**Product**
A four-wheel-drive radio-controlled car that carries a stabilised camera head for low tracking shots.

**Who needs it**
A film-equipment rental firm. Each hire brings a new driver who clips kerbs, fills the car with sand and returns it the next morning for another crew.

**Load and driving**
- Payload 20 kg, with its centre up to 200 mm above its seat
- No tipping in a steady 0.5 g turn at full payload
- 70 km/h on the flat with an 8 kg camera head
- Climb a 15% gravel track at full payload without a rest
- 15 minutes at about 40 km/h with the 8 kg head
- Turn within a 3 m circle
- Keep road buzz out of the camera, in every direction

**Size and mass**
- At most 720 x 580 mm, wheels straight
- Camera seat at most 280 mm above the ground
- At least 50 mm of clearance, standing at full payload
- At most 18 kg with batteries, without camera

**Must fit**
- Camera heads with a 3/8-16 thread and an anti-turn hole 14 mm from it, to ISO 1222
- The firm's 14.8 V, 5.2 Ah packs, 160 x 48 x 36 mm, each with its own protection board and a QS8 socket on top

**Hard use**
- Both ends protected against posts and kerbs
- A knock on a front wheel must not break the steering drive
- Two people lift the loaded car by its ends
- Packs changed on set with one hand tool, the camera staying on
- Tyres replaceable without glue
- Dust, loose sand and splashes; air up to 40 °C

**Making it**
- 200 cars a year
- Our trade is small-batch metalwork, with assembly by hand
- Dedicated tooling only for parts that repeat several times on every car

---

**What the load asks of the car**

I expect the car to weigh 13.4 kg with packs. With 20 kg on top it is 33.4 kg, or 328 N: 82 N a wheel. For a landing that bottoms the suspension I take 4.6 times that, about 380 N a wheel.

The tall load sets the stance. With the payload's centre 447 mm up and the car's own at about 120 mm, the common centre is 316 mm high. A 432 mm track tips at 216 / 316 = 0.68 g if nothing leans, and I expect about 0.6 g with body roll. A 420 mm wheelbase matches it fore and aft. So I keep the batteries low and the camera seat close above the deck.

**A frame that carries a camera on its middle**

A single 3 mm floor is the simplest frame. Where it narrows to 130 mm, 90 mm from the axle, half the payload bends it with 100 N x 90 mm = 9 N m, which is 45 MPa. In a hard landing that becomes about 200 MPa before any screw hole raises it, against a yield of about 276 MPa for 6061-T6, and the camera would bounce on it. I use two 3.04 mm sheets instead, floor and deck, 73 mm apart. The axle housings with their tower mounts, the steering posts, and the walls on their corner brackets join them, and the walls also shelter the electrics. Laser cutting suits these sheets at 200 cars, since a changed hole needs no new tool. All sheet edges are broken by about 0.3 mm before paint, as a sharp edge cuts hands and sheds its paint.

**One motor, three differentials**

A motor in each wheel would remove the shafts. But the drive below can give 4.8 N m a wheel at peak, and even the 2 N m motor that I gear down for it weighs 0.9 kg. Direct drive would hang more than that on every wheel, out among the stones. One motor in the box it is.

The motor turns 960 rpm per volt. Two packs in series give 29.6 V, so 28,400 rpm unloaded. A 17:51 spur pair and 13:43 bevels reduce this 9.92 to 1. On 180 mm tyres, 70 km/h needs 20,500 rpm, 72% of the free speed. At the centre differential I have 2.4 N m rated and 5.8 N m peak. Through the bevels that is 2.4 x 3.31 / 0.09 = 88 N of thrust, and 213 N at peak, of which I let the controller use 60%. The climb needs 49 N for the slope and 16 N for rolling. At 70 km/h I estimate 67 N, mostly air.

The spur gear is module 1.25 and 66.25 mm across its tips, which leaves 3.9 mm under the deck. The same teeth in module 1.5 would cut into it. The spur pair is hobbed from case-hardening steel and runs greased under a printed cover. Dogbones lead fore and aft, and boots keep sand out of the half-shaft joints.

**Two shocks astride each half shaft**

Double wishbones keep the differentials on the frame. One shock a corner, on the axle line, would run from the tower straight through the half shaft. Two shocks 31 mm to either side pass it, with the springs' inner edges about 17 mm from the axle line, and they load the arm evenly.

The wheel moves about 1.9 times as far as the shock. A payload share of 50 N a wheel therefore puts 95 N on a pair of 4.5 N/mm springs: 10.6 mm of the 25 mm stroke. The body sinks 20 mm, from 78 to 58 mm. The springs alone reach the rubber stops at about twice the laden weight, with the floor still about 30 mm up. Arms and hubs are milled from 6061 block, which needs no mould or die.

**Steering that can take a kerb**

The front wheels steer on kingpins leaning 5 degrees aft, for 8 mm of self-centring trail. Stops land at 35.5 degrees, before a half shaft can meet its bell. At 34 degrees on the inner wheel the outer wheel nut sweeps a circle of about 2.3 m.

My compromise is the wheel's offset: the tyre's middle stands 39 mm outboard of the kingpin. A drag of 70 N on one tyre gives 2.7 N m there, and through levers of about 61 and 42 mm it takes the servo's whole rated 1.9 N m. So a spring-loaded vee sits in the left crank. It opens at 3.3 N m, below the servo's 5.4 N m stall, and a hard knock lifts the vee before it strips a gear.

**Holding the camera**

Rubber studs are shorter, but they are weak in tension, and a tall camera pulls on one side in every turn. I stand the camera plate on four stainless wire ropes of five loops each. They give in all directions and should still hold if the car rolls over. They need 36 mm between plates, which the height limit allows. Above sits a 44 mm spigot with a captive 3/8-16 screw and a 5 mm locating screw 14 mm from it. The spigot is screwed to the camera head on the bench, dropped over a key pin and drawn tight by one side screw.

**Tyres without glue or air**

Glued tyres cannot be changed on set, and air leaks. Each tyre has a foam core, and screwed rings squeeze its beads from 3.5 to 2.8 mm. Rims, rings and tyres repeat four times a car, or 800 a year, which justifies moulds.

**Guards**

Each end has a welded guard of 7.9 mm rod on two 6.35 mm cheeks. Its foot stands 0.2 mm in front of the axle's bulkhead, so a push lands there and not on the floor screws alone. Lifting puts 82 N on each side; three rods share it at about 40 MPa.

**Power and wiring**

One pack would hold 77 Wh and need twice the current for the same power. Two hold 154 Wh; using 80% over 15 minutes allows 490 W, against my estimate of 430 W at 40 km/h. They lie in trays along the sides. Current runs through a 100 A fuse and a solid-state switch to a 200 A controller. A varnished board in a gasketed box feeds servo and receiver. All wiring stays on the chassis, so no lead flexes with a joint. The deck's leads end in one plug, and the deck lifts off.

I buy motor, servo, controller, bearings, bevel gears, rod ends and ropes.

**Building and mending**

Differentials go into their housings first, then arms, hubs and shocks, so each axle is a finished module. Radio box, motor and cranks go on the floor, and the axles slide on and trap the dogbones. Then come tie rods, servo, power electrics, end walls, deck, packs, side walls, guards, camera mount and wheels. For a pack change, four screws free each side wall; once its plug and two straps are undone, the pack slides out sideways.

**Check against the brief**

- Payload 20 kg: the springs take it in 10.6 of their 25 mm. The two-sheet frame's stress at its screw holes in a hard landing is still to be calculated; the ropes' sag and their hold in a rollover are to be tested.
- 0.5 g turn: about 0.6 g estimated before the camera leans on its ropes; that lean must be added from their stiffness, and the whole is to be tested. The motor's full peak thrust would be 0.65 g laden, and drivers change daily, so I lock the controller's peak at 60% in driving and braking alike: 0.6 x 213 = 128 N or 0.39 g, at the cost of slower starts and stops. Against a sharp turn at speed the car has nothing yet: the board must narrow the steering as speed rises, from a speed signal that the controller does not send it and by limits still to be worked out.
- 70 km/h and 15% climb: 67 and 65 N needed against 88 N rated; motor heating to be tested.
- 15 minutes: about 17 estimated, to be tested.
- Turning circle: met, about 2.3 m against 3 m.
- Vibration: to be tested with a camera.
- Footprint: met, 642 x 520 mm over lamp sockets and wheel nuts, within 720 x 580 mm.
- Camera seat: met, 247 mm of 280 mm.
- Clearance: 58 mm under the body and about 53 mm under the front hubs, before the foam tyres flatten under the load; to be tested. More than 3 mm of that would miss the 50 mm and call for firmer foam cores.
- Mass: 13.4 kg estimated. Adding up the pieces gives nearer 15.4 kg, which still passes the 18 kg limit but adds 6% to the laden weight, so the climb takes 69 N of the 88 N; the first car goes on the scales.
- Camera thread, locating screw and packs: met in size, with a 3/8-16 screw, the locating screw 14 mm from it, and 165 mm bays for the 160 mm packs. The firm has yet to confirm that its protection boards allow two packs in series at 120 A.
- End protection, steering knocks and lifting: to be tested, the guard's welds above all.
- Pack change: met, one hex key, camera on.
- Tyres: met, one wheel nut and twenty screws a tyre.
- Dust and splashes: to be tested. The controller sits in a vented box, not a sealed one, so I buy a waterproof, potted one, whose cooling has still to be worked out.
- 40 °C air: missed on paper. The board's converter comes out above its 150 °C limit at full load. Before the first car is built it must give way to a more efficient one, sized for 40 °C air and with its heat led into the floor, which I measure on that car before release.
- Dedicated tooling: met, moulds only for rims, bead rings and tyres, at least four of each a car, and for the eight shock diaphragms.

One more weak spot: braking is electric only, so a switched-off car rolls on a slope. The drive needs a brake that springs on when power goes: 49 x 0.09 / 9.92 = 0.44 N m at the motor just holds the loaded car on the 15% track, and the margin above that must not pitch it over at speed. The motor has no free shaft end for it, so its place is open, as is whether it survives a stop from 20,500 rpm.

The model that follows has no speed signal, no new converter and no such brake yet, and I release no car until all three are in and the steering limits and the controller's cooling are settled.

design.py (build123d, millimetres) builds the pieces and their assembly, and ends with product, the parts list, where each made piece names the folder of its shop programs. Its other words: bodies: what moves as one, the first standing still; joins: how the copies of a body hold; joints: a tree, each at 0 in the pose drawn; stops: copies that meet at the end of a range; loops: pins that close a linkage; couples: gears, screws, belts and cables; rolls: how it runs on the floor; springs: their two ends; cables: drawn only; order: each copy with the way it comes from, and how far; show: about six seconds of the product at work; along: threaded on before the wire is fixed; slings: cloth or cord fast to two bodies; carries: the load of its use; yearly: how many are made in a year; spec: the ratings, loads, sizes and flows of such a product; drives: what moves each axis; tools: tool points with their payload. Part 1 of 4:

FILE: design.py
"""Four-wheel-drive radio-controlled gimbal car. x is to the car's left, y aft, z up."""
from math import acos, atan, atan2, cos, degrees, hypot, pi, radians, sin, sqrt, tan

from build123d import *


# ---- Stock, threads and fits
SHEET, WALL_T, PLATE, THICK_PLATE, TIE_D = 3.04, 2.66, 4.76, 6.35, 6.35  # the nearest stock sizes
ROD_D = 7.938
PITCH = {3: 0.5, 4: 0.7, 5: 0.8, 6: 1, 8: 1.25, 12: 1.75}
CLEAR = {3: 3.4, 4: 4.5, 5: 5.5, 6: 6.6}
SUNK_HEAD = 2.24  # ISO 10642 head, in screw diameters
RUN = 0.05  # play of a running fit, off the shaft
PIN_GRIP = 0.02  # a pressed pin's hole is reamed this much under its size
FLOAT = 0.1  # the second seat of a pair of bearings is this much deeper, so that no screw loads the balls
LEAD_IN = 0.4
BEARINGS = {"6901": (12, 24, 6, 15.8), "6802": (15, 24, 5, 17.9), "698": (8, 19, 6, 11.5), "686": (6, 13, 5, 8.2)}  # bore, outside, width, inner ring
HUB_SEAT, CRANK_SEAT = (BEARINGS[name][1] - 0.01 for name in ("6901", "686"))  # N7: the outer ring is pressed in, the inner slides on
DIFF_SEAT, PINION_SEAT = (BEARINGS[name][1] + 0.01 for name in ("6802", "698"))  # H7: the inner ring is pressed on, the outer slides in

# ---- Main layout
AXLE_Y, WHEEL_X, WHEEL_Z, DIFF_Z = 210, 216, 90, 117
FLOOR_Z, DECK_Z = 81, 154  # the inner faces of floor and deck
DECK_TOP, FLOOR_BOTTOM, WALL_H = DECK_Z + SHEET, FLOOR_Z - SHEET, DECK_Z - FLOOR_Z

# ---- Body box
BOX_X, BOX_Y, BOX_HALF, FRONT_GAP = 166.5, 29, 117, 88
BRACKET_T, BRACKET_LEG, BRACKET_X, BRACKET_Y = 10, 13.5, 65, 46  # inside the box
BRACKET_HOLES = [(7, 8.5), (28.5, 8.5), (57.5, 8.5), (7, 38.5)]  # from the box's inside corner
END_SCREW_X, SIDE_SCREW_Y = 42, 23
DOOR_GAP = 0.3  # above and below each side wall, which drops out once its four screws are undone
BOX_CORNERS = [(1, -1), (-1, -1), (1, 1), (-1, 1)]
PANEL = {"Main switch": (107, 110, 19), "Start button": (134, 110, 16), "Aerial": (-123, 90, 19)}  # x, y, thread
SOCKETS, SOCKET_D = [(135, 82), (135, 55)], 12  # for accessories, and for the charger
CLIP_SCREWS = [(x, 100) for x in (-84, -28, 28)]
GAUGE_AT, GAUGE_WINDOW, GAUGE_SCREWS = (107, 66), (13, 38), [(0, -24), (0, 24)]  # the battery gauge, flush with the deck
GAUGE_SIZE = (16, 56, 8)  # under the deck
SPARE_HOLES = [(83, -37), (83, -6)]

# ---- Suspension of one corner: x outward, y from the axle
LOW_PIN, LOW_LENGTH, DROOP, LOW_T = (32, 90), 141, 11.5, 10
UP_PIN, UP_T, KING_X, BALL_Z = (33, 143), 11, 177, 130
ARM_HALF, LOW_HALF, PRONG_HALF, HUB_HALF, ARM_GAP = 35.7, 41, 20, 14.5, 0.2
PIN_D, OUTER_PIN_D, KINGPIN_D, PIN_HEAD, PIN_KEY, PIN_SOCKET = 6, 5, 6, 2.5, 3, 2
PIN_PLAY, PIN_RELIEF = 0.2, 1.3  # each hinge pin's nut seats on a shoulder this far beyond the fork
KING_BUSH, KING_FLANGE, KING_GROOVE = (7, 8), (11, 0.5), (4.15, 0.5)  # outside and length, outside and thickness, width and depth
JAW_BACK, JAW_THROAT, LOCK_ANGLE = -33, -26, 35.5  # the steering meets its stops before the half shaft meets its bell
JAW_HOLLOW = (17, 3, -14)  # diameter, depth and end of a hollow in the top jaw, which the rod end's barrel enters as the bump stop gives
SHOCK_TOP, SHOCK_AT, SPARE_AT, SHOCK_Y = (68, 226), 84, 69, 31
OUTER_PIN = (LOW_PIN[0] + LOW_LENGTH * cos(radians(DROOP)), LOW_PIN[1] - LOW_LENGTH * sin(radians(DROOP)))
SHOCK_FOOT = (LOW_PIN[0] + SHOCK_AT * cos(radians(DROOP)), LOW_PIN[1] - SHOCK_AT * sin(radians(DROOP)))
UP_LENGTH, UP_DROOP = hypot(KING_X - UP_PIN[0], BALL_Z - UP_PIN[1]), degrees(atan2(UP_PIN[1] - BALL_Z, KING_X - UP_PIN[0]))
ROD_END_REACH, LOCK_NUT = 38, 4
UP_NOSE = UP_LENGTH - ROD_END_REACH - LOCK_NUT
HUB_TOP, KNUCKLE_H, KNUCKLE_HALF, EAR_Z, EAR_R = 29, 20.5, 17, 12.5, 10.5  # from the outer joint's centre
HUB_BEARING_AT, ARM_SCREW, UPRIGHT_D, EAR_ROOT, EAR_ROUND, KNUCKLE_NOSE = (11, 24), (20.5, 11), 39, 4, 8, 17.5
BALL_HALF, SPACER_H = 6, 5
CASTER = 5  # each kingpin leans aft about the axle, for 8 mm of trail that centres the wheels
BALL_AFT, KING_RISE = (BALL_Z - WHEEL_Z) * tan(radians(CASTER)), (BALL_Z - WHEEL_Z) / cos(radians(CASTER))  # the upper ball, on the kingpin's axis

# ---- Shock absorber: depths below the top eye
SHOCK_LENGTH = hypot(SHOCK_FOOT[0] - SHOCK_TOP[0], SHOCK_FOOT[1] - SHOCK_TOP[1])
SHOCK_LEAN = degrees(atan2(SHOCK_FOOT[0] - SHOCK_TOP[0], SHOCK_TOP[1] - SHOCK_FOOT[1]))
EYE_T, EYE_D, EYE_BUSH_D, CAP_BUSH_D, CAP_AF, CAP_SEAT, CAP_END = 8, 8, 7, 10, 23.812, 27, 37
CAP_EYE_R, CAP_NECK, FOOT_EYE_R, FOOT_NECK, DIAPHRAGM_D = 8, 19, 5, 13, 17.8
BODY_D, BODY_BORE, BODY_TOP, BODY_FLOOR, BODY_END, SHOCK_ROD_D = 20, 16, 27.8, 72, 78, 5
COLLAR_AT, SPRING_TOP, SPRING_FOOT, CARTRIDGE_TOP, CARTRIDGE_END = 37.5, 42.5, 121, 62, 85
PISTON_AT, PISTON_H, END_TOP, ROD_FOOT, BUMPER_TOP, BUMPER_FOOT = 69.5, 4, 127, 137, 110, 122  # in silicone oil of 1000 cSt
ROD_LEAD_IN = (0.3, 1, 1)  # a cone under the piston's seat opens the seals, to ISO 3601-2: depth, length, radius into the shank
# 4.5 N/mm: the empty car stands as drawn on 29 N a spring, and 20 kg of payload take 10 of the 25 mm of bump
SPRING_D, SPRING_WIRE, SPRING_COILS, SPRING_FREE = 28.5, 2.6, 6, 85

# ---- Tower and axle housing
TOWER_SCREWS, TOWER_TOP, POST_HALF, POST_TOP = [(x, z) for x in (-27.5, 27.5) for z in (161.5, 174)], 236, 12, 181
CASE_HALF, CASE_Y, CASE_TOP, CASE_FACE, COVER_T, CASE_BORE, CASE_BOSS = 24, 36, 150, 18, 3, 58, 32
CASE_SCREWS = [(x, y) for x in (-10, 10) for y in (-23, 23)]  # those from below
COVER_SCREWS = [(y, z) for y in (-30.5, 30.5) for z in (-19, 19)]
BULKHEAD_SCREWS, NECK_SCREWS = (-24.5, 24.5), [(-17, 47.5), (17, 47.5)]
CARRIER_Y, CARRIER_L, CARRIER_D, CARRIER_FLANGE, PINION_BALL = 28, 18, 24, 29, 66

# ---- Drive line, from each differential's centre
SPUR_M, SPUR_Z, PINION_Z, SPUR_FACE, SPUR_WEB, BACKLASH = 1.25, 51, 17, 8, 53, 0.1
BEVEL_M, RING_Z, BEVEL_Z, BEVEL_FACE, SIDE_Z, PLANET_Z = 1.25, 43, 13, 7.5, 20, 10
DIFF_D, DIFF_BORE, DIFF_FLAT, SPIGOT_AT, LID_AT, GEAR_AT, GEAR_BACK, GEAR_PILOT, DIFF_BEARING, DIFF_END = 36, 26, 11.8, 4.8, 8, 11, 15, 22, 17, 22
LID_SEAL, LID_SEAL_AT, LID_GROOVE = (24, 1), 6.25, (1.3, 24.4)  # O-ring's bore and cord; its groove's width and floor, which squeeze it by a fifth
PLANET_SHIM, SIDE_SHIM = (4, 8, 0.3), (12, 18, 0.2)  # DIN 988: bore, outside, thickness
DIFF_SCREWS = [(15.5 * cos(radians(a)), 15.5 * sin(radians(a))) for a in (45, 135, 225, 315)]
OUTPUT_D, OUTPUT_AF, OUTPUT_AT, SIDE_FACE = 8, 6, 5.7, 4.2
CUP_AT, CUP_D, CUP_BALL, CUP_DEPTH, SHAFT_D, DRIVE_PIN_D, CV_BALL, BELL_R = 37, 15, 10, 7, 7, 3, 14, 10
BARREL_D, BARREL_L, JOINT_PIN = 7, 12, (3.175, 19.05)  # the barrel, the ball and the bell of each outer joint are hardened to 52 HRC, ground in their holes, and run in MoS2 grease
CUFF_GROOVE = (CUP_AT - 10, 2, 0.6)  # behind the cup's slots: place, width, depth
HALF_SHAFT_L, SHAFT_DROOP = hypot(KING_X - CUP_AT, DIFF_Z - WHEEL_Z), degrees(atan2(DIFF_Z - WHEEL_Z, KING_X - CUP_AT))
CV_SLOT, CV_SLOT_END, BELL_BORE, BELL_DEPTH, AXLE_BORE, AXLE_BORE_END = 3.5, HALF_SHAFT_L - 4, 14.288, 4.2, 7, 54
DOGBONE_AT, CUSHION = CUP_AT - 0.6, (4, 3)  # an O-ring (bore, cord) in each cup takes up the end play
DOGBONE_L = AXLE_Y - PINION_BALL + CUP_AT - 2 * DOGBONE_AT
MOTOR_X, MOTOR_Y, MOTOR_D, MOTOR_L, MOTOR_SHAFT, SHAFT_FLAT, PINION_AT = -SPUR_M * (SPUR_Z + PINION_Z) / 2, 25, 56, 100, 8, 3.3, -0.5
MOTOR_SCREWS = [(15 * cos(radians(a)), 15 * sin(radians(a))) for a in (45, 135, 225, 315)]  # four M4 on a 30 mm circle
STAND_T, STAND_SCREWS, MOTOR_PLATE_SCREWS = 8, (-13, 13), (-62, -24, 13)
STAND_TOP, GEAR_ROOM, GEAR_WALL, GEAR_LUG = 26, 34, 1.6, 3
GEAR_COVER_SCREWS = [(30, -29), (-33, -26), (-33, 26)]

# ---- Wheel, from its middle plane
TYRE_D, TYRE_HALF, TREAD_PITCHES, TREAD_DEPTH, TYRE_WALL = 180, 35, 13, 4.7, 1.6
RIM_R, INNER_RIM_R, RIM_WALL, DISH_EDGE, PENTAGON_R = 56.5, 63, 2.3, 24, 22
BEAD, BEAD_IN, BEAD_GRIP, SHOULDER_T = 29, 25.5, 26.2, 2.2  # a ring squeezes each bead by a fifth onto a shoulder of the rim
RING_R, INNER_RING_R, RING_SCREW_R, INNER_SCREW_R, RING_SCREWS = 60, 66.5, 52.8, 60.4, 10
DISH_BACK, DISH_FACE, HEX_AF, AXLE_D, SPOKES = 12, 16, 23.812, 12, 5
SLEEVE_D, SLEEVE_L = 18, DISH_FACE - DISH_BACK - 0.1  # the nut nips the dish, then seats on the hub's sleeve
NUT_D, NUT_AF, NUT_L, NUT_HEX, NUT_RECESS, NUT_BORE, LOCK_D, LOCK_T, LIP_D, LIP_T = 29, 25.4, 28, 11, 10, 14, 17, 3, 14.6, 1
HEX_AT, HEX_END, HEX_PIN, AXLE_END = 30, WHEEL_X + DISH_BACK - KING_X, 48.5, 83  # from the outer joint's centre

# ---- Steering
STEER_BALL, STEER_ARM_T = (-8, 61, 16), 6  # from the outer joint's centre, along the knuckle's axes; the toe stays within 0.2 degrees over the whole bump
CRANK_X, CRANK_Y, CRANK_L, LINK_AT = 45, -100, 42, 28
CRANK_Z, CRANK_T, CRANK_TOP, TIE_HALF, TIE_END = 104, 6, 134, 5, 25
TUBE_D, TUBE_Z, TUBE_TOP, SAVER_TOP, SAVER_SEAT = 16, 83, 149, 141, 86.5
SLEEVE_TUBE = (7.938, 0.9)  # outside, wall
CRANK_BORE, CRANK_HUB, CRANK_SCREW_Z, SAVER_HUB = TUBE_D + 0.1, 28, 16, 24  # the bore passes the tube's thread
# The saver's greased vee runs across its whole hub. Pressed by 300 N, it opens at 3.3 N m and never passes 3.6, under the servo's stall of 5.4.
# At the wheels' lock it has lifted 5.2 mm and still turns back with 1.2 N m; the nut's rim stops it at 5.3, and its crest lies at 7.2.
VEE_ANGLE, VEE_ROOT, VEE_TIP, SAVER_LIFT = 35, 5, 5.5, 5.3  # the flanks' slope; the radii of groove and ridge
VEE_APEX = CRANK_TOP - SAVER_HUB / 2 * tan(radians(VEE_ANGLE))
SAVER_SPRING, SPRING_ROOM, SPRING_POCKET = (22.5, 3, 4, 38.3), 23, 10  # outside, wire, active coils, free length: 28 N/mm
SAVER_FITTED = CRANK_Z + SPRING_POCKET - SAVER_SEAT
HORN_L, SERVO_Y, SERVO_EAR_Z, SERVO_POSTS, SERVO_SCREW_X, BUSH_D, BUSH_H = 22, -58, 120, (-80, -4), 7.5, 7, 3.3
LINK_EYE, LINK_WAIST = 13, 10  # the drag link's waist passes the crank tube's flange at full lock
TIE_INNER = (CRANK_X, CRANK_Y - CRANK_L, CRANK_Z + CRANK_T + SPACER_H + TIE_HALF)
TIE_OUTER = tuple(Vector(KING_X, -AXLE_Y, WHEEL_Z) + Vector(STEER_BALL).rotate(Axis.X, -CASTER))
TIE_LENGTH = (Vector(TIE_OUTER) - Vector(TIE_INNER)).length

# ---- Rope mount and adapter
MOUNT_X, MOUNT_Y, SIDE_BAR, END_BAR, BAR = 78, 87, 110, 96, 12.7
ROPE_D, ROPE_BORE, ROPE_PITCH, ROPE_LOOPS, ROPE_RISE, BAR_SCREW = 3, 3.3, 19, 5, 23, 28.5
BASE_TOP = DECK_TOP + PLATE
PLATE_Z = BASE_TOP + BAR + ROPE_RISE
PLATE_TOP = PLATE_Z + PLATE
BASE_SCREWS = [(x, y) for x in (-57, 57) for y in (-60, 60)]
ADAPTER_SCREWS = [(x, y) for x in (-30, 30) for y in (-32, 32)]
SOCKET_SCREWS = [(-18, 0), (18, 0), (0, -18), (0, 18)]
ADAPTER_D, ADAPTER_H, SEAM_Z, ADAPTER_FLAT, CLAMP_Z, PLATE_PIN_Z, CLAMP_ANGLE = 58, 40, 30, 28, 19, 10.5, 225
ADAPTER_BORE, ADAPTER_FLOOR, SPIGOT_BORE, SPIGOT_WEB, KEY_AT, HATCH = 44, 8, 26, 10, -17.5, (50, 72)
TRIPOD_D, TRIPOD_PITCH = 9.525, round(25.4 / 16, 3)  # 3/8-16 tripod thread
# ISO 1222 camera mount: the screw's head seats when its tip stands 4.5 proud, its thread then 2 clear of the spigot's own; a 5 mm pin stands 14 ahead of it
TRIPOD_PROUD, TRIPOD_THREAD, TRIPOD_HEAD, TURN_PIN_AT = 4.5, 6.5, (18, 4), (0, -14)
TRIPOD_ROOM, HEAD_ROOM = (10, 4), (20, 16)  # round the thread and round the head: diameter, depth below the top

# ---- Guard, y from the axle
CHEEK_X, GUARD_Y, NOSE_Y, RAIL_Z, BEND_X, SWEEP, ROD_BEND = 27.5, -91, -106, (125, 145, 165), 58, 17, 12
SKID_FOOT, SKID_TOP, FOOT_SIZE, FOOT_SCREWS = (-60, 79), (NOSE_Y, 116), (14.287, 15.875), (-18, 0, 18)
FOOT_Y, CHEEK_BACK = -(CASE_Y + THICK_PLATE + 0.2 + FOOT_SIZE[0] / 2), -47  # a push on the guard lands on the bulkhead
SKID_ANGLE = degrees(atan2(SKID_TOP[1] - SKID_FOOT[1], SKID_FOOT[0] - SKID_TOP[0]))
SKID_L = hypot(SKID_TOP[1] - SKID_FOOT[1], SKID_FOOT[0] - SKID_TOP[0]) - 3
STRUT_LEAN, CROSS_BAR_D, HOOP_Z = 17, 7.938, 191
FLUTE, FLUTES = (3.175, 0.8), [(-61, 85), (-67, 91)]  # along each cheek's foot: width and depth; end and height

# ---- Electrics
PACK, PACK_X, PACK_Y, BAY, STRAP_AT, STRAP_W = (48, 160, 36), 120, 12, 165, 62, 20  # with a side wall off and its plug drawn out, a pack slides straight in or out
TRAY_T, TRAY_Z, TRAY_EDGE, TRAY_WALL, STOP_W, TRAY_WINDOW, PAD_T = 1.52, FLOOR_Z + BRACKET_T, 23, 14, 16, (19, 45), 3.5
PLUG_Y, PLUG_SIZE, PLUG_NOSE = -33, (14, 32, 12), (12, 30, 6)  # QS8, on each pack's top
ESC_AT, ESC_SIZE, ESC_SCREWS = (50, 88), (58, 94, 44), [(x, y) for x in (-22, 22) for y in (-38, 38)]
FUSE_AT, FUSE_SCREWS = (76, -8), (-22, 22)
SMALL_FUSE_X, SMALL_FUSE_Y, SMALL_FUSE_SIZE = 156, (78, 45, 12), (12, 30, 9)  # auxiliary, socket and charge fuse, below the left pack's way out
CUTOUT_AT, CUTOUT_SIZE = (122, 114), (40, 32, 22)  # the power switch, on the left tray
DECK_PLUG_AT, DECK_PLUG_SIZE, DECK_PLUG_NOSE = (155, 118), (14, 39, 17), (8, 25, 6)
DSUB_FLANGE, DSUB_BACK, DSUB_CUPS, DSUB_PITCH = (12.5, 39.1, 1), (10.5, 26, 4.5), (6, 23, 8), 33.3  # D-sub shell size A; back and solder cups reach so far under the flange
DSUB_POST, POST_LUG = 20, 12  # two press-in standoffs carry it, on lugs of the tray
DSUB_SCREWS = [(DECK_PLUG_AT[0], DECK_PLUG_AT[1] + s * DSUB_PITCH / 2) for s in (-1, 1)]
DSUB_Z = TRAY_Z + DSUB_POST
DECK_PLUG_Z = DSUB_Z + DSUB_FLANGE[2] + DECK_PLUG_NOSE[2]
LINK_CLIP_Y, FLOOR_CLIP, CLIP_EYE, DECK_CLIP_EYE = -22.6, (24.5, -8), 4.7, (7.5, 2.3)
RADIO_AT, RADIO_SIZE, RADIO_WALL, GASKET_T = (-55, -51), (68, 62, 38), 2, 0.5
RADIO_SCREWS = [(x, y) for x in (-30.5, 30.5) for y in (-27.5, 27.5)]
GROMMET_Y, GROMMET_Z, GROMMET_SIZE, GROMMET_PITCH = 12, 25, (20, 9), 4.4  # aft of the board's servo plug
BOARD_AT, BOARD_SIZE, BOARD_Z = (-46, RADIO_AT[1]), (44, 44), FLOOR_BOTTOM + 10
BOARD_SCREWS = [(x, y) for x in (-18, 18) for y in (-18, 18)]
BOARD_PLUGS = {"supply": (-14.5, 9), "servo": (16, -7), "receiver": (4, -18)}
RECEIVER_AT, RECEIVER_SIZE = (-79, RADIO_AT[1]), (15, 46, 26)
POWER_LEAD, TWIN_LEAD, SIGNAL_LEAD = 6.3, 3, 2.4  # 8 AWG silicone wire; sheathed 18 AWG cores; one 18 AWG wire, 22 AWG cores or RG316
GROMMET_LEADS = {"servo": TWIN_LEAD, "aerial": SIGNAL_LEAD, "supply": TWIN_LEAD, "throttle": SIGNAL_LEAD}  # from the front
GROMMET_HOLES = {name: GROMMET_PITCH * (k - 1.5) for k, name in enumerate(GROMMET_LEADS)}

X, Y, Z = Vector(1, 0, 0), Vector(0, 1, 0), Vector(0, 0, 1)
UP, DOWN = (Align.CENTER, Align.CENTER, Align.MIN), (Align.CENTER, Align.CENTER, Align.MAX)


# ================================================================ Drawing aids
def at(origin, z=Z, x=None):
    """A place whose z axis points along z."""
    return Plane(origin=origin, x_dir=x, z_dir=z).location


def outline(points, plane=Plane.XY):
    """A polygon; a third number rounds that corner."""
    with BuildSketch(plane) as sketch:
        Polygon(*[p[:2] for p in points], align=None)
        for p in points:
            if len(p) > 2:
                fillet(sketch.vertices().sort_by_distance((p[0], p[1], 0))[0], p[2])
    return sketch.sketch


def about_x(points):
    return [*points, *[(p[0], -p[1], *p[2:]) for p in reversed(points) if p[1]]]


def about_y(points):
    return [*points, *[(-p[0], *p[1:]) for p in reversed(points) if p[0]]]


def section(*points):
    """Half a round piece as (radius, z); a third number is the radius of the arc that ends there, + counter-clockwise."""
    with BuildSketch(Plane.XZ) as sketch:
        with BuildLine():
            for a, b in zip(points, [*points[1:], points[0]]):
                RadiusArc(a[:2], b[:2], -b[2]) if len(b) > 2 else Line(a[:2], b[:2])
        make_face()
    return sketch.sketch


def hexagon(af, z=0):
    with BuildSketch(Plane.XY.offset(z)) as sketch:
        RegularPolygon(af / 2, 6, major_radius=False)
    return sketch.sketch


def block(x, y, z, mode=Mode.ADD):
    """A box between two values on each axis."""
    with Locations((min(x), min(y), min(z))):
        Box(abs(x[1] - x[0]), abs(y[1] - y[0]), abs(z[1] - z[0]), align=Align.MIN, mode=mode)


def boss(places, d, height):
    with Locations(*places):
        Cylinder(d / 2, height, align=UP)


def holes(places, d, depth):
    with Locations(*places):
        Cylinder(d / 2, depth, align=DOWN, mode=Mode.SUBTRACT)


def tapped(places, d, depth):
    """Blind threads, with the tap drill three pitches deeper."""
    holes(places, d, depth)
    holes(places, d - PITCH[d], depth + 3 * PITCH[d])


def countersunk(places, d, depth):
    holes(places, CLEAR[d], depth)
    with Locations(*places):
        Cone(d / 2, SUNK_HEAD * d / 2, (SUNK_HEAD - 1) * d / 2, align=DOWN, mode=Mode.SUBTRACT)


def seat(places, d, depth):
    """A bearing seat or pilot bore with its lead-in."""
    holes(places, d, depth)
    with Locations(*places):
        Cone(d / 2, d / 2 + LEAD_IN, LEAD_IN, align=DOWN, mode=Mode.SUBTRACT)


def on_top(points, z):
    return [Pos(x, y, z) for x, y in points]


def from_below(points, z):
    return [at((x, y, z), -Z) for x, y in points]


def bracket_holes(numbers):
    """Where those holes of the four corner brackets lie in floor and deck."""
    return [(sx * (BOX_X - WALL_T - BRACKET_HOLES[n][0]), BOX_Y + sy * (BOX_HALF - WALL_T - BRACKET_HOLES[n][1])) for sx, sy in BOX_CORNERS for n in numbers]


def at_both_axles(points):
    return [(s * x, s * (y - AXLE_Y)) for s in (1, -1) for x, y in points]


TOP_BRACKET_SCREWS, LOW_BRACKET_SCREWS = bracket_holes(range(4)), bracket_holes((0, 3))
POSTS = [(CRANK_X, CRANK_Y), (-CRANK_X, CRANK_Y)]
SERVO_SCREWS = [(CRANK_X + s * SERVO_SCREW_X, y) for y in SERVO_POSTS for s in (-1, 1)]
FLOOR_SCREWS = {
    "Stand": [(x, MOTOR_Y - STAND_T / 2) for x in MOTOR_PLATE_SCREWS] + [(x, STAND_T / 2 - MOTOR_Y) for x in STAND_SCREWS],
    "Housing": at_both_axles(CASE_SCREWS),
    "Guard": at_both_axles([(x, FOOT_Y) for x in FOOT_SCREWS]),
    "Steering": POSTS + SERVO_SCREWS,
    "Bracket": LOW_BRACKET_SCREWS,
    "Electrics": [(ESC_AT[0] + x, ESC_AT[1] + y) for x, y in ESC_SCREWS] + [(FUSE_AT[0], FUSE_AT[1] + y) for y in FUSE_SCREWS],
}
STANDOFFS = [(BOARD_AT[0] + x, BOARD_AT[1] + y) for x, y in BOARD_SCREWS]
DECK_SCREWS = TOP_BRACKET_SCREWS + POSTS
WALL_SCREW_Z = (BRACKET_T / 2, WALL_H - BRACKET_T / 2)
BAR_SCREWS = [(s * (MOUNT_X - BAR / 2), y) for s in (1, -1) for y in (-BAR_SCREW, BAR_SCREW)] + [(x, s * (MOUNT_Y - BAR / 2)) for s in (1, -1) for x in (-BAR_SCREW, BAR_SCREW)]
OCTAGON = about_y(about_x([(END_BAR / 2, MOUNT_Y), (MOUNT_X, SIDE_BAR / 2)]))


# ================================================================ Body
def make_floor():
    front, rear, nose = BOX_Y - BOX_HALF, BOX_Y + BOX_HALF, AXLE_Y - FOOT_Y + 7.5
    edge = [(27, -nose, 2), (27, -AXLE_Y - 46, 2), (33, -AXLE_Y - 42, 2), (33, -165, 20), (66, -120, 15), (FRONT_GAP - 4, front, 6), (BOX_X, front, 1),
            (BOX_X, rear, 1), (48, rear, 10), (33, 166, 10), (33, AXLE_Y + 42, 2), (27, AXLE_Y + 46, 2), (27, nose, 2)]
    with BuildPart() as part:
        extrude(outline(about_y(edge)), SHEET, dir=Z)
        countersunk(from_below([p for group in FLOOR_SCREWS.values() for p in group], 0), 4, SHEET)
        holes(on_top(STANDOFFS, SHEET), 4.2, SHEET)  # M3 press-in standoffs
    return part.part


def make_deck():
    front, rear, tail = BOX_Y - BOX_HALF - 2, BOX_Y + BOX_HALF + 2, AXLE_Y - 38
    edge = [(26, -tail, 4), (42, -155, 8), (72, -147, 10), (80, -117, 20), (92, front, 8), (BOX_X + 1, front, 3),
            (BOX_X + 1, rear, 3), (46, rear, 10), (26, tail, 4)]
    with BuildPart() as part:
        extrude(outline(about_y(edge)), SHEET, dir=Z)
        holes(on_top(DECK_SCREWS + SPARE_HOLES, SHEET), CLEAR[4], SHEET)
        countersunk(on_top(at_both_axles(NECK_SCREWS) + CLIP_SCREWS, SHEET), 4, SHEET)
        holes(on_top(BASE_SCREWS, SHEET), 5.4, SHEET)  # M4 press-in nuts
        holes(on_top(SOCKETS, SHEET), SOCKET_D + 0.3, SHEET)
        for x, y, d in PANEL.values():
            holes([Pos(x, y, SHEET)], d + 0.3, SHEET)
        with Locations(GAUGE_AT):
            Box(GAUGE_WINDOW[0] + 0.4, GAUGE_WINDOW[1] + 0.4, SHEET, align=UP, mode=Mode.SUBTRACT)
            holes(on_top(GAUGE_SCREWS, SHEET), CLEAR[3], SHEET)
        with BuildSketch():
            with GridLocations(13, 1, 7, 1):
                SlotOverall(132, 9.5, rotation=90)
        extrude(amount=SHEET, mode=Mode.SUBTRACT)  # vents under the rope mount, too narrow for a finger
    return part.part


def make_side_wall():
    with BuildPart() as part:
        block((-BOX_HALF, BOX_HALF), (DOOR_GAP, WALL_H - DOOR_GAP), (0, WALL_T))
        countersunk(on_top([(s * (BOX_HALF - WALL_T - SIDE_SCREW_Y), z) for s in (-1, 1) for z in WALL_SCREW_Z], WALL_T), 4, WALL_T)
    return part.part


def make_front_wall():
    with BuildPart() as part:
        block((0, BOX_X - WALL_T - FRONT_GAP), (-WALL_H / 2, WALL_H / 2), (0, WALL_T))
        countersunk(on_top([(END_SCREW_X, z - WALL_H / 2) for z in WALL_SCREW_Z], WALL_T), 4, WALL_T)
    return part.part


def make_rear_wall():
    half = BOX_X - WALL_T
    with BuildPart() as part:
        extrude(outline(about_y([(10, DIFF_Z - FLOOR_Z + 10, 9), (10, 0), (half, 0), (half, WALL_H)])), WALL_T, dir=Z)  # the slot passes the shaft
        countersunk(on_top([(s * (half - END_SCREW_X), z) for s in (-1, 1) for z in WALL_SCREW_Z], WALL_T), 4, WALL_T)
        with Locations((0, WALL_H / 2, 0)):
            with GridLocations(108, 1, 2, 1):
                with GridLocations(10, 1, 5, 1):
                    Box(4, 36, 3 * WALL_T, mode=Mode.SUBTRACT)  # vents behind motor and controller
    return part.part


def make_corner_bracket():
    with BuildPart() as part:
        extrude(outline([(0, 0), (BRACKET_X, 0), (BRACKET_X, BRACKET_LEG, 3), (BRACKET_LEG, BRACKET_LEG, 6), (BRACKET_LEG, BRACKET_Y, 3), (0, BRACKET_Y)]), BRACKET_T / 2, both=True)
        holes(on_top(BRACKET_HOLES, BRACKET_T / 2), 4, BRACKET_T)
        holes([at((END_SCREW_X, 0, 0), -Y), at((0, SIDE_SCREW_Y, 0), -X)], 4, BRACKET_LEG)
    return part.part


STOPS_AT = [(s, PACK_Y - BOX_Y + s * BAY / 2) for s in (-1, 1)]  # on the tray: each end stop's side, and its face
TRAY_POSTS = [(x - PACK_X, y - BOX_Y) for x, y in DSUB_SCREWS]


def tray_lugs():
    """The left tray carries the deck socket on these; its leads come up between them."""
    with BuildSketch() as sketch:
        for x, y in TRAY_POSTS:
            half = POST_LUG / 2
            add(outline([(TRAY_EDGE - 1, y - half), (x + half, y - half, 3), (x + half, y + half, 3), (TRAY_EDGE - 1, y + half)]))
    return sketch.sketch


def make_battery_tray():
    reach, wall, t = BOX_HALF - WALL_T - 2, -PACK[0] / 2, TRAY_T
    with BuildPart() as part:
        extrude(outline([(TRAY_EDGE, 0), (TRAY_EDGE, t), (wall, t, t), (wall, TRAY_WALL), (wall - t, TRAY_WALL), (wall - t, 0, 2 * t)], Plane.XZ), reach, both=True)
        with Locations((0, PACK_Y - BOX_Y, 0)):
            with GridLocations(1, (BAY + 4 * t - TRAY_WINDOW[1]) / 2, 1, 3):
                Box(*TRAY_WINDOW, 3 * t, mode=Mode.SUBTRACT)
        for s, y in STOPS_AT:  # folded up out of the outer windows
            stop = [(y + 3 * s * t, 0), (y + 3 * s * t, t), (y + s * t, t, t), (y + s * t, TRAY_WALL), (y, TRAY_WALL), (y, 0, 2 * t)]
            extrude(outline(stop, Plane.YZ), STOP_W / 2, both=True)
        extrude(tray_lugs(), t, dir=Z)
        holes(on_top(TRAY_POSTS, t), 4.2, t)  # M3 press-in standoffs
        holes(on_top([(x - PACK_X, y - BOX_Y) for x, y in bracket_holes((1, 2)) if x > 0], t), CLEAR[4], t)
    return part.part


# ================================================================ Axle housing and tower
def housing_face(x):
    return outline(about_y([(CASE_Y, FLOOR_Z - DIFF_Z), (CASE_Y, CASE_TOP - DIFF_Z)]), Plane.YZ.offset(x))


def make_axle_housing():
    face, back, (_, outside, width, _) = CASE_FACE, DIFF_BEARING - 1 + COVER_T, BEARINGS["6802"]
    with BuildPart() as part:
        extrude(housing_face(-back), back + face, dir=X)
        boss([at((-back, 0, 0), -X)], CASE_BOSS, CASE_HALF - back)
        seat([at((face, 0, 0), X)], CASE_BORE, face + DIFF_BEARING - 1)
        seat([at((1 - DIFF_BEARING, 0, 0), X)], DIFF_SEAT, width + 1 + FLOAT)
        holes([at((0, 0, 0), X)], outside - 4, CASE_HALF)
        holes([at((0, CASE_Y, 0), Y)], CARRIER_D, 12)
        seat([at((0, CASE_Y, 0), Y)], CARRIER_FLANGE + 0.2, 3)
        tapped([at((face, y, z), X) for y, z in COVER_SCREWS], 4, 11)
        tapped([at((0, s * CASE_Y, z), s * Y) for s in (-1, 1) for z in BULKHEAD_SCREWS], 5, 11)
        tapped(on_top(CASE_SCREWS, CASE_TOP - DIFF_Z), 4, 9.5)
        tapped(from_below(CASE_SCREWS, FLOOR_Z - DIFF_Z), 4, 10.5)
    return part.part


def make_housing_cover():
    face, (_, outside, width, _) = CASE_FACE, BEARINGS["6802"]
    with BuildPart() as part:
        extrude(housing_face(face), COVER_T, dir=X)
        boss([at((face, 0, 0), X)], CASE_BOSS, CASE_HALF - face)
        boss([at((face, 0, 0), -X)], CASE_BORE - RUN, 2)
        seat([at((face - 2, 0, 0), -X)], DIFF_SEAT, width + 1)
        holes([at((CASE_HALF, 0, 0), X)], outside - 4, CASE_HALF - face)
        holes([at((face + COVER_T, y, z), X) for y, z in COVER_SCREWS], CLEAR[4], COVER_T)
    return part.part


def make_pinion_carrier():
    width, r, flange = BEARINGS["698"][2], (CARRIER_D - RUN) / 2, CARRIER_FLANGE / 2
    with BuildPart() as part:
        revolve(section((8.5, 0), (r - LEAD_IN, 0), (r, LEAD_IN), (r, 5), (flange, 5), (flange, 8), (r, 8), (r, CARRIER_L - LEAD_IN), (r - LEAD_IN, CARRIER_L), (8.5, CARRIER_L)))
        seat([at((0, 0, 0), -Z)], PINION_SEAT, width)
        seat([Pos(0, 0, CARRIER_L)], PINION_SEAT, width + FLOAT)
    return part.part


def make_pinion_spacer():
    return coil(10.5, 1.2, CARRIER_L - 2 * BEARINGS["698"][2])


def make_bulkhead():
    low, up, bottom, top = LOW_PIN[1] - DIFF_Z, UP_PIN[1] - DIFF_Z, FLOOR_Z + 0.5 - DIFF_Z, CASE_TOP - 0.3 - DIFF_Z
    with BuildPart() as part:
        extrude(outline(about_y([(40, bottom, 7.5), (40, low + 5, 7), (23, low + 22, 8), (23, up - 16, 8), (40, up - 5, 5), (40, top, 6)])), THICK_PLATE, dir=Z)
        holes(on_top([(s * x, z) for s in (-1, 1) for x, z in ((LOW_PIN[0], low), (UP_PIN[0], up))], THICK_PLATE), PIN_D, THICK_PLATE)
        countersunk(on_top([(0, z) for z in BULKHEAD_SCREWS], THICK_PLATE), 5, THICK_PLATE)
        holes([Pos(0, 0, THICK_PLATE)], CARRIER_D + 0.5, THICK_PLATE)
    return part.part


def make_tower_mount():
    top, slot, posts = DECK_Z - CASE_TOP, PLATE / 2 + 0.05, POST_TOP - CASE_TOP
    with BuildPart() as part:
        extrude(outline(about_y([(34, -42, 6), (34, 36, 8), (26, 53, 4)])), top, dir=Z)
        block((-24, 24), (43, 52), (-4, 0))
        for s in (-1, 1):
            extrude(outline([(s * 21, top), (s * 34, top), (s * 34, posts, 5), (s * 21, posts, 5)], Plane.XZ), POST_HALF, both=True)
        block((-35, 35), (-slot, slot), (top, posts), Mode.SUBTRACT)
        countersunk(on_top(CASE_SCREWS, top), 4, top)
        holes(on_top(NECK_SCREWS, top), 4, top + 4)
        countersunk([at((x, -POST_HALF, z - CASE_TOP), -Y) for x, z in TOWER_SCREWS], 4, POST_HALF)
        holes([at((x, POST_HALF, z - CASE_TOP), Y) for x, z in TOWER_SCREWS], 4, POST_HALF)
    return part.part


def make_tower():
    x, z = SHOCK_TOP
    edge = [(16, 169, 4), (21, DECK_Z + 0.5, 2), (35, DECK_Z + 0.5, 2), (36, 171, 6), (56, 193, 15), (62, 212, 10), (x + 8, z - 4, 5), (x + 6, z + 7, 6), (50, 233, 10), (39, TOWER_TOP, 10)]
    with BuildPart() as part:
        extrude(outline(about_y(edge)), PLATE, dir=Z)
        extrude(outline(about_y([(16, 180, 6), (34, 195, 5), (34, 219, 4), (25, 226, 4)])), PLATE, dir=Z, mode=Mode.SUBTRACT)
        holes(on_top(TOWER_SCREWS + about_y([(35, 230), (46, 224), (55, 224), (46, 210), (46, 196)]), PLATE), CLEAR[4], PLATE)
        holes(on_top([(x, z), (-x, z)], PLATE), 5.1, PLATE)
    return part.part


# ================================================================ Wishbones and hubs
def make_lower_arm():
    r, slot, wall = LOW_T / 2, EYE_T / 2 + ARM_GAP, SHOCK_Y - EYE_T / 2 - ARM_GAP
    edge = [(9, 22, 5), (-r, 22), (-r, ARM_HALF), (12, ARM_HALF), (58, LOW_HALF, 40), (97, LOW_HALF, 12), (128, PRONG_HALF, 12), (LOW_LENGTH + r, PRONG_HALF),
            (LOW_LENGTH + r, HUB_HALF + ARM_GAP), (107, HUB_HALF + ARM_GAP, 5)]
    with BuildPart() as part:
        extrude(outline(about_x(edge)), r, both=True)
        with BuildSketch(Plane.XZ):
            with Locations((LOW_LENGTH / 2, 0)):
                SlotCenterToCenter(LOW_LENGTH, LOW_T)
        extrude(amount=LOW_HALF, both=True, mode=Mode.INTERSECT)
        windows = [about_x([(16, 23, 3.5), (45, 0, 3.5)]), about_x([(56, 0, 3.5), (70, 15, 3.5), (100, 15, 3.5)])]
        for s in (-1, 1):
            windows += [[(17, s * 30.5, 2.6), (51, s * 4, 2.6), (56, s * 15, 2.6), (56, s * 34.5, 2.6)],
                        [(u, s * (SHOCK_Y + v), 2.6) for u, v in ((60, -slot), (94, -slot), (94, slot), (60, slot))]]
        for window in windows:
            extrude(outline(window), r, both=True, mode=Mode.SUBTRACT)
        holes([at((0, LOW_HALF, 0), Y)], PIN_D, 2 * LOW_HALF)
        holes([at((LOW_LENGTH, LOW_HALF, 0), Y)], OUTER_PIN_D, 2 * LOW_HALF)
        holes([at((u, s * LOW_HALF, 0), s * Y) for s in (-1, 1) for u in (SPARE_AT, SHOCK_AT)], 5.1, LOW_HALF - SHOCK_Y)
        holes([at((SHOCK_AT, s * wall, 0), s * Y) for s in (-1, 1)], 5, wall)
    return part.part


def upper_arm(offset):
    """Its nose, which takes the rod end's stud, lies that far to one side."""
    r = UP_T / 2
    side = [(10, 23, 5), (-r, 23), (-r, ARM_HALF), (11, ARM_HALF, 6), (40, 53, 15), (80, 53, 18)]
    edge = [*side, (UP_NOSE, offset + 11, 4), (UP_NOSE, offset - 11, 4), *about_x(side)[len(side):]]
    with BuildPart() as part:
        extrude(outline(edge), r, both=True)
        extrude(outline(about_x([(-r, r, LOW_T / 2), (UP_NOSE, r)]), Plane.XZ), 60, both=True, mode=Mode.INTERSECT)
        windows = [about_x([(15, 23, 3.5), (40, 8, 8), (72, 6, 3.5)])]
        windows += [[(14, s * 31, 3.5), (42, s * 13, 10), (84, s * 12, 6), (84, s * 32, 12), (76, s * 48, 11), (41, s * 48, 10)] for s in (-1, 1)]
        for window in windows:
            extrude(outline(window), r, both=True, mode=Mode.SUBTRACT)
        holes([at((0, ARM_HALF, 0), Y)], PIN_D, 2 * ARM_HALF)
        tapped([at((UP_NOSE, offset, 0), X)], 8, 17)
    return part.part


def make_upper_arm():
    return upper_arm(0)


def make_front_upper_arm():
    """It is turned over for the right side."""
    return upper_arm(BALL_AFT)


PIN_X, PIN_Z = OUTER_PIN[0] - KING_X, OUTER_PIN[1] - WHEEL_Z  # the outer hinge pin, from the outer joint's centre


def hub_carrier(side):
    """Along its kingpin; its side faces, window and hinge pin stand square to the lower arm. side is 1 on the left and -1 on the right."""
    jaw, foot, square = KNUCKLE_H + 0.1 + KING_FLANGE[1], PIN_Z - 6, Rot(side * CASTER, 0, 0)
    hollow_d, hollow_depth, hollow_end = JAW_HOLLOW
    edge = [(JAW_BACK, HUB_TOP, 13), (7, HUB_TOP), (7, jaw), (JAW_THROAT, jaw, 6), (JAW_THROAT, -jaw, 6), (7, -jaw), (7, foot, 4), (-12, foot, 6), (JAW_BACK, -25, 5)]
    with BuildPart() as part:
        extrude(outline(edge, Plane.XZ), 2 * HUB_HALF, both=True)
        with Locations(square):
            Box(100, 2 * HUB_HALF, 100, mode=Mode.INTERSECT)
        extrude(square * outline(about_y([(10, -14, 5), (10, 17, 5)]), Plane.YZ.offset(JAW_BACK - 1)), 9, dir=X, mode=Mode.SUBTRACT)
        holes([at((JAW_BACK, 0, HUB_TOP - hollow_depth + hollow_d / 2), -X)], hollow_d, hollow_end - JAW_BACK)
        holes([Pos(0, 0, HUB_TOP)], KING_BUSH[0], HUB_TOP - foot)
        holes([square * at((PIN_X, HUB_HALF, PIN_Z), Y)], OUTER_PIN_D, 2 * HUB_HALF)
    return part.part


def make_hub_carrier():
    return hub_carrier(1)


def make_right_hub_carrier():
    return hub_carrier(-1)


def hub_bores(mouth):
    _, outside, width, _ = BEARINGS["6901"]
    holes([at((HUB_BEARING_AT[0], 0, 0), X)], outside + 0.6, HUB_BEARING_AT[0] - mouth)
    holes([at((HUB_BEARING_AT[0], 0, 0), -X)], HUB_SEAT, width)
    holes([at((HUB_BEARING_AT[0], 0, 0), -X)], outside - 3, HEX_AT)
    seat([at((HEX_AT, 0, 0), X)], HUB_SEAT, width + FLOAT)


KINGPIN_SCREW_Z, KINGPIN_END = (EAR_Z + KNUCKLE_H) / 2, EAR_Z + 0.3
KINGPIN_SCREWS = [at((0, 0, s * KINGPIN_SCREW_Z), -X - Y) for s in (-1, 1)]


def make_knuckle():
    with BuildPart() as part:
        extrude(outline(about_x([(-EAR_R, EAR_R, EAR_ROUND), (EAR_ROOT, EAR_R), (EAR_ROOT, KNUCKLE_HALF), (HEX_AT, KNUCKLE_HALF)])), KNUCKLE_H, both=True)
        block((-EAR_R, EAR_ROOT), (-KNUCKLE_HALF, KNUCKLE_HALF), (-EAR_Z, EAR_Z), Mode.SUBTRACT)
        nose = [(HEX_AT + 1, KNUCKLE_NOSE - 1), (HEX_AT + 1, KNUCKLE_NOSE + 12), (HEX_AT - 12, KNUCKLE_NOSE + 12)]  # a cone, which leaves each side face a round end
        revolve(outline(nose), Axis.X, mode=Mode.SUBTRACT)
        hub_bores(0)
        holes([Pos(0, 0, KNUCKLE_H)], KINGPIN_D, 2 * KNUCKLE_H)
        holes([place * Pos(0, 0, 12) for place in KINGPIN_SCREWS], 4, 12)
        tapped([at((ARM_SCREW[0], s * KNUCKLE_HALF, z * ARM_SCREW[1]), s * Y) for s in (-1, 1) for z in (-1, 1)], 4, 6.5)
    return part.part


def make_steering_arm():
    (x, y, z), foot = STEER_BALL, KNUCKLE_HALF + 5
    pad, side = z - TIE_HALF - SPACER_H, (HUB_HALF + STEER_ARM_T / 2 * sin(radians(CASTER))) / cos(radians(CASTER))
    at_lock = lambda u, v, r: (*tuple(Vector(u, side + v).rotate(Axis.Z, -LOCK_ANGLE))[:2], r)
    stop = [at_lock(JAW_BACK, 15, 5), at_lock(JAW_BACK, 0, 1.5), at_lock(JAW_THROAT, 0, 1.5), at_lock(JAW_THROAT, 16, 5)]  # it lands on the hub carrier's side
    edge = [(15, KNUCKLE_HALF), (26, KNUCKLE_HALF), (26, 27, 5), (x + 7, 51, 10), (x + 7, y + 7, 6.5), (x - 7, y + 7, 6.5), (x - 7, 50, 8), *stop, (15, 24, 5)]
    with BuildPart() as part:
        extrude(outline(edge), STEER_ARM_T / 2, both=True)
        boss([Pos(x, y, -pad)], 12, 2 * pad)
        block((15, 26), (KNUCKLE_HALF, foot), (-15.5, 15.5))
        holes([at((ARM_SCREW[0], foot, s * ARM_SCREW[1]), Y) for s in (-1, 1)], CLEAR[4], 5)
        holes([Pos(x, y, pad)], 4, 2 * pad)
    return part.part

def make_rear_upright():
    with BuildPart() as part:
        with BuildSketch(Plane.YZ) as front:
            Circle(UPRIGHT_D / 2)
            Rectangle(18, HUB_TOP, align=UP[1:])
            Rectangle(2 * HUB_HALF, 5.5 - PIN_Z, align=DOWN[1:])
            fillet([v for v in front.vertices() if abs(hypot(v.X, v.Y) - UPRIGHT_D / 2) < 0.01 and v.Y], 5)
        extrude(amount=HEX_AT, both=True)
        side = [(-7, HUB_TOP), (-7, -21, 3.5), (PIN_X - 6, PIN_Z + 4, 4), (PIN_X - 6, PIN_Z - 5.5, 5), (0, PIN_Z - 5.5, 5), (8, -22), (8, HUB_TOP)]
        extrude(outline(side, Plane.XZ), UPRIGHT_D, both=True, mode=Mode.INTERSECT)
        boss([at((8, 0, 0), X)], UPRIGHT_D, 5)
        boss([at((8, 0, 0), X)], 32, HEX_AT - 8)
        hub_bores(-7)
        holes([at((PIN_X, HUB_HALF, PIN_Z), Y)], OUTER_PIN_D, 2 * HUB_HALF)
        tapped([Pos(0, 0, HUB_TOP)], 4, 10)
    return part.part


def headed_pin(d, fork, thread, tail):
    r, shoulder, end, root = (d - RUN) / 2, -fork - PIN_PLAY, -fork - tail, thread / 2 - 0.65 * PITCH[thread]
    with BuildPart() as part:
        revolve(section((0, end), (thread / 2 - 0.5, end), (thread / 2, end + 0.5), (thread / 2, shoulder - PIN_RELIEF), (root, shoulder - PIN_RELIEF), (root, shoulder), (r, shoulder),
                        (r, 0), (d / 2 + 1.5, 0), (d / 2 + 1.5, 2), (d / 2 + 1, PIN_HEAD), (0, PIN_HEAD)))
        holes([Pos(0, 0, PIN_HEAD)], PIN_KEY, PIN_KEY + 0.5)
        extrude(hexagon(PIN_KEY, PIN_HEAD), -PIN_SOCKET, mode=Mode.SUBTRACT)
    return part.part


def make_inner_pin():
    return headed_pin(PIN_D, 2 * (CASE_Y + THICK_PLATE), 5, 7.5)


def make_outer_pin():
    return headed_pin(OUTER_PIN_D, 2 * PRONG_HALF, 4, 6)


def screw_groove(z):
    """A kingpin's set screw enters here."""
    r, (width, depth) = (KINGPIN_D - RUN) / 2, KING_GROOVE
    revolve(section((r - depth, z - width / 2), (r, z - width / 2), (r, z + width / 2), (r - depth, z + width / 2)), mode=Mode.SUBTRACT)


def make_king_post():
    r, length, top = (KINGPIN_D - RUN) / 2, HUB_TOP - KINGPIN_END, KING_RISE - BALL_HALF - HUB_TOP
    with BuildPart() as part:
        revolve(section((0, -length), (r - LEAD_IN, -length), (r, LEAD_IN - length), (r, 0.1), (5, 0.1), (5, 3), (3.5, top), (0, top)))
        screw_groove(KINGPIN_SCREW_Z - HUB_TOP)
        tapped([Pos(0, 0, top)], 4, 9.5)
    return part.part


def make_kingpin():
    with BuildPart() as part:
        Cylinder((KINGPIN_D - RUN) / 2, 20, align=DOWN)
        chamfer(part.edges().filter_by(GeomType.CIRCLE), LEAD_IN)
        screw_groove(KINGPIN_END - KINGPIN_SCREW_Z)
    return part.part


def make_ball_spacer():
    with BuildPart() as part:
        revolve(section((2.1, 0), (4.5, 0), (4.5, 3), (3.3, SPACER_H), (2.1, SPACER_H)))
    return part.part


# ================================================================ Shock absorber, each piece about the top eye
def eye(r, neck, bore):
    """A flat lug with a round end, from that height to the origin."""
    block((-r, r), (-EYE_T / 2, EYE_T / 2), (0, neck))
    boss([at((0, -EYE_T / 2, 0), Y)], 2 * r, EYE_T)
    holes([at((0, EYE_T / 2, 0), Y)], bore, EYE_T)


def make_shock_cap():
    with BuildPart() as part:
        revolve(section((0, -CAP_END), (13.2, -CAP_END), (13.2, -23), (9.2, -CAP_NECK), (0, -CAP_NECK)))
        extrude(hexagon(CAP_AF, -CAP_END), CAP_END, mode=Mode.INTERSECT)
        eye(CAP_EYE_R, -CAP_NECK, CAP_BUSH_D)
        holes([at((0, 0, -CAP_END), -Z)], BODY_D, CAP_END - BODY_TOP)
        holes([at((0, 0, -BODY_TOP), -Z)], DIAPHRAGM_D + 0.1, BODY_TOP - CAP_SEAT)  # the cap tightens on the body, with the flange squeezed by a fifth
        holes([at((0, 0, -CAP_SEAT), -Z)], BODY_BORE - 1, 3)  # air space over the diaphragm
    return part.part


def make_shock_body():
    r, bore, guide = BODY_D / 2, BODY_BORE / 2, SHOCK_ROD_D / 2 + 0.05
    with BuildPart() as part:
        revolve(section((bore + 0.3, -BODY_TOP), (bore, -BODY_TOP - 0.3), (bore, -BODY_FLOOR), (guide, -BODY_FLOOR), (guide, 3.6 - BODY_END), (3.8, 3.6 - BODY_END), (3.8, -BODY_END),
                        (r - 0.6, -BODY_END), (r, 0.6 - BODY_END), (r, -BODY_TOP - 0.6), (r - 0.6, -BODY_TOP)))
    return part.part


def make_preload_collar():
    """Its rim is knurled."""
    r = SPRING_D / 2
    with BuildPart() as part:
        revolve(section((BODY_D / 2, -SPRING_TOP - 2), (r - SPRING_WIRE - 0.2, -SPRING_TOP - 2), (r - SPRING_WIRE - 0.2, -SPRING_TOP), (r, -SPRING_TOP), (r, -COLLAR_AT - 0.6), (r - 0.6, -COLLAR_AT), (BODY_D / 2, -COLLAR_AT)))
    return part.part


def make_seal_cartridge():
    with BuildPart() as part:
        revolve(section((2.6, -CARTRIDGE_END), (7.5, -CARTRIDGE_END), (11.3, -BODY_END), (11.3, -CARTRIDGE_TOP), (BODY_D / 2, -CARTRIDGE_TOP), (BODY_D / 2, -BODY_END), (2.6, -BODY_END)))
    return part.part


def make_shock_rod():
    """It goes up through the seals, oiled and stud first, so that no thread touches them."""
    r, top, (depth, length, blend) = SHOCK_ROD_D / 2, PISTON_H + 5 - PISTON_AT, ROD_LEAD_IN
    with BuildPart() as part:
        revolve(outline([(0, -ROD_FOOT), (r - 0.5, -ROD_FOOT), (r, 0.5 - ROD_FOOT), (r, -PISTON_AT - length, blend), (r - depth, -PISTON_AT),
                         (1.5, -PISTON_AT), (1.5, top - 0.3), (1.2, top), (0, top)], Plane.XZ))
    return part.part


def make_piston():
    with BuildPart() as part:
        boss([Pos(0, 0, -PISTON_AT)], BODY_BORE - 0.1, PISTON_H)
        holes([Pos(0, 0, PISTON_H - PISTON_AT)], 3.1, PISTON_H)
        holes([Pos(0, 0, PISTON_H - PISTON_AT) * p for p in PolarLocations(5.2, 4)], 1.5, PISTON_H)
    return part.part


def make_diaphragm():
    """A cup that folds up by the 0.5 cm3 of oil that the rod displaces"""
    with BuildPart() as part:
        revolve(section((0, -4.5), (6.5, -4.5), (7.4, 0), (DIAPHRAGM_D / 2, 0), (DIAPHRAGM_D / 2, 1), (6.6, 1), (5.7, -3.5), (0, -3.5)))
    return part.part


def make_spring_cup():
    pilot = SPRING_D / 2 - SPRING_WIRE - 0.2
    with BuildPart() as part:
        revolve(section((2.6, -END_TOP), (6.75, -END_TOP), (6.75, -END_TOP - 2), (10, -END_TOP - 2), (13, -END_TOP), (13, -SPRING_FOOT - 2.5), (14.5, -SPRING_FOOT - 2.5), (14.5, -SPRING_FOOT),
                        (pilot, -SPRING_FOOT), (pilot, 3 - SPRING_FOOT), (9.5, 3 - SPRING_FOOT), (9.5, -BUMPER_FOOT), (2.6, -BUMPER_FOOT)))
    return part.part


def make_shock_eye():
    """About its own eye."""
    top = SHOCK_LENGTH - END_TOP
    with BuildPart() as part:
        boss([Pos(0, 0, FOOT_NECK)], 13, top - FOOT_NECK)
        eye(FOOT_EYE_R, FOOT_NECK, EYE_BUSH_D)
        tapped([Pos(0, 0, top)], SHOCK_ROD_D, ROD_FOOT - END_TOP + 1.5)
    return part.part


SPACER_L = SHOCK_Y + EYE_T / 2 + 0.1 - PLATE / 2


def make_shock_spacer():
    r, shoulder = (EYE_D - RUN) / 2, SPACER_L - EYE_T - 0.2
    with BuildPart() as part:
        revolve(section((2.55, 0), (6.5, 0), (6.5, shoulder), (r, shoulder), (r, SPACER_L - 0.3), (r - 0.3, SPACER_L), (2.55, SPACER_L)))
    return part.part


def coil(outside, wire, length):
    with BuildPart() as part:
        boss([Pos()], outside, length)
        holes([Pos(0, 0, length)], outside - 2 * wire, length)
    return part.part


def make_eye_bush():
    return coil(EYE_BUSH_D - RUN, 0.925, EYE_T + 2 * ARM_GAP - RUN)


def make_shock_spring():
    return coil(SPRING_D, SPRING_WIRE, SPRING_FOOT - SPRING_TOP)


# ================================================================ Gears and differentials
def spur_teeth(teeth, z, turn):
    """Involute teeth of 20 degrees; one stands at that angle."""
    pitch = SPUR_M * teeth / 2
    base, root, tip = pitch * cos(radians(20)), pitch - 1.25 * SPUR_M, pitch + SPUR_M
    involute = lambda r: tan(acos(base / r)) - acos(base / r) if r > base else 0
    half = lambda r: (pi * SPUR_M - BACKLASH) / (4 * pitch) + involute(pitch) - involute(r)
    start = max(base, root)
    with BuildSketch(Plane.XY.offset(z)) as sketch:
        with BuildLine():
            for k in range(teeth):
                spot = lambda r, side, n=k: Vector(r, 0).rotate(Axis.Z, turn + 360 * n / teeth + side * degrees(half(r)))
                for side in (-1, 1):
                    ThreePointArc(spot(start, side), spot((2 * start + tip) / 3, side), spot(tip, side))
                    if root < start:
                        Line(spot(root, side), spot(start, side))
                Line(spot(tip, -1), spot(tip, 1))
                Line(spot(root, 1), spot(root, -1, k + 1))
        make_face()
    return sketch.sketch


def gear_seat(recess):
    """The recess, pilot and screws by which a spur or ring gear sits on a differential's lid."""
    revolve(outline([(0, 0), (recess / 2, 0), (recess / 2, GEAR_AT, 0.5), (0, GEAR_AT)], Plane.XZ), mode=Mode.SUBTRACT)
    holes([Pos(0, 0, GEAR_BACK)], GEAR_PILOT, GEAR_BACK)
    countersunk(on_top(DIFF_SCREWS, GEAR_BACK), 3, GEAR_BACK)


def make_spur_gear():
    with BuildPart() as part:
        extrude(spur_teeth(SPUR_Z, GEAR_BACK - SPUR_FACE, 180 / SPUR_Z), SPUR_FACE, dir=Z)
        gear_seat(SPUR_WEB)
    return part.part


PINION_HUB = 7


def make_motor_pinion():
    with BuildPart() as part:
        extrude(spur_teeth(PINION_Z, PINION_HUB, 0), SPUR_FACE + 1, dir=Z)
        boss([Pos()], 17, PINION_HUB)
        holes([at((0, 0, 0), -Z)], MOTOR_SHAFT, PINION_HUB + SPUR_FACE + 1)
        holes([at((0, 9, PINION_HUB / 2), Y)], 4, 9)
    return part.part


def bevel_teeth(teeth, mate, module, face, shift, front, back, turn):
    """Straight bevel teeth about an apex at the origin, on a blank closed by those points; a gap lies at that angle."""
    cone, reach = atan(teeth / mate), module * hypot(teeth, mate) / 2
    base = atan(tan(cone) * cos(radians(20)))
    tip, root = cone + atan(module * (1 + shift) / reach), cone - atan(module * (1.2 - shift) / reach)
    involute = lambda a: acos(cos(a) / cos(base)) / sin(base) - acos(tan(base) / tan(a)) if a > base else 0
    gap = lambda a: (pi / 2 - 2 * shift * tan(radians(20)) + 1.3 * BACKLASH / module) / teeth - involute(cone) + involute(a)
    edge = lambda a, far: (far * sin(a) / cos(a - cone), far * cos(a) / cos(a - cone))
    revolve(section(*front, edge(root - 0.005, reach - face), edge(tip, reach - face), edge(tip, reach), *back))
    rays = [Vector(sin(a) * cos(s * gap(a)), sin(a) * sin(s * gap(a)), cos(a)) for s in (-1, 1) for a in (root, max(base, (root + cone) / 2), cone, (cone + tip) / 2, tip + 0.04)[::s]]
    ends = [Wire.make_polygon([ray * (far / ray.dot(Vector(sin(cone), 0, cos(cone)))) for ray in rays]) for far in (reach - face - 0.5, reach + 3)]
    with PolarLocations(0, teeth, turn):
        add(Solid.make_loft(ends, ruled=True), mode=Mode.SUBTRACT)


def make_ring_gear():
    with BuildPart() as part:
        bevel_teeth(RING_Z, BEVEL_Z, BEVEL_M, BEVEL_FACE, -0.3, [(0, 7.4)], [(27, 12), (24, GEAR_BACK), (0, GEAR_BACK)], 0)
        gear_seat(DIFF_D + 1.2)
    return part.part
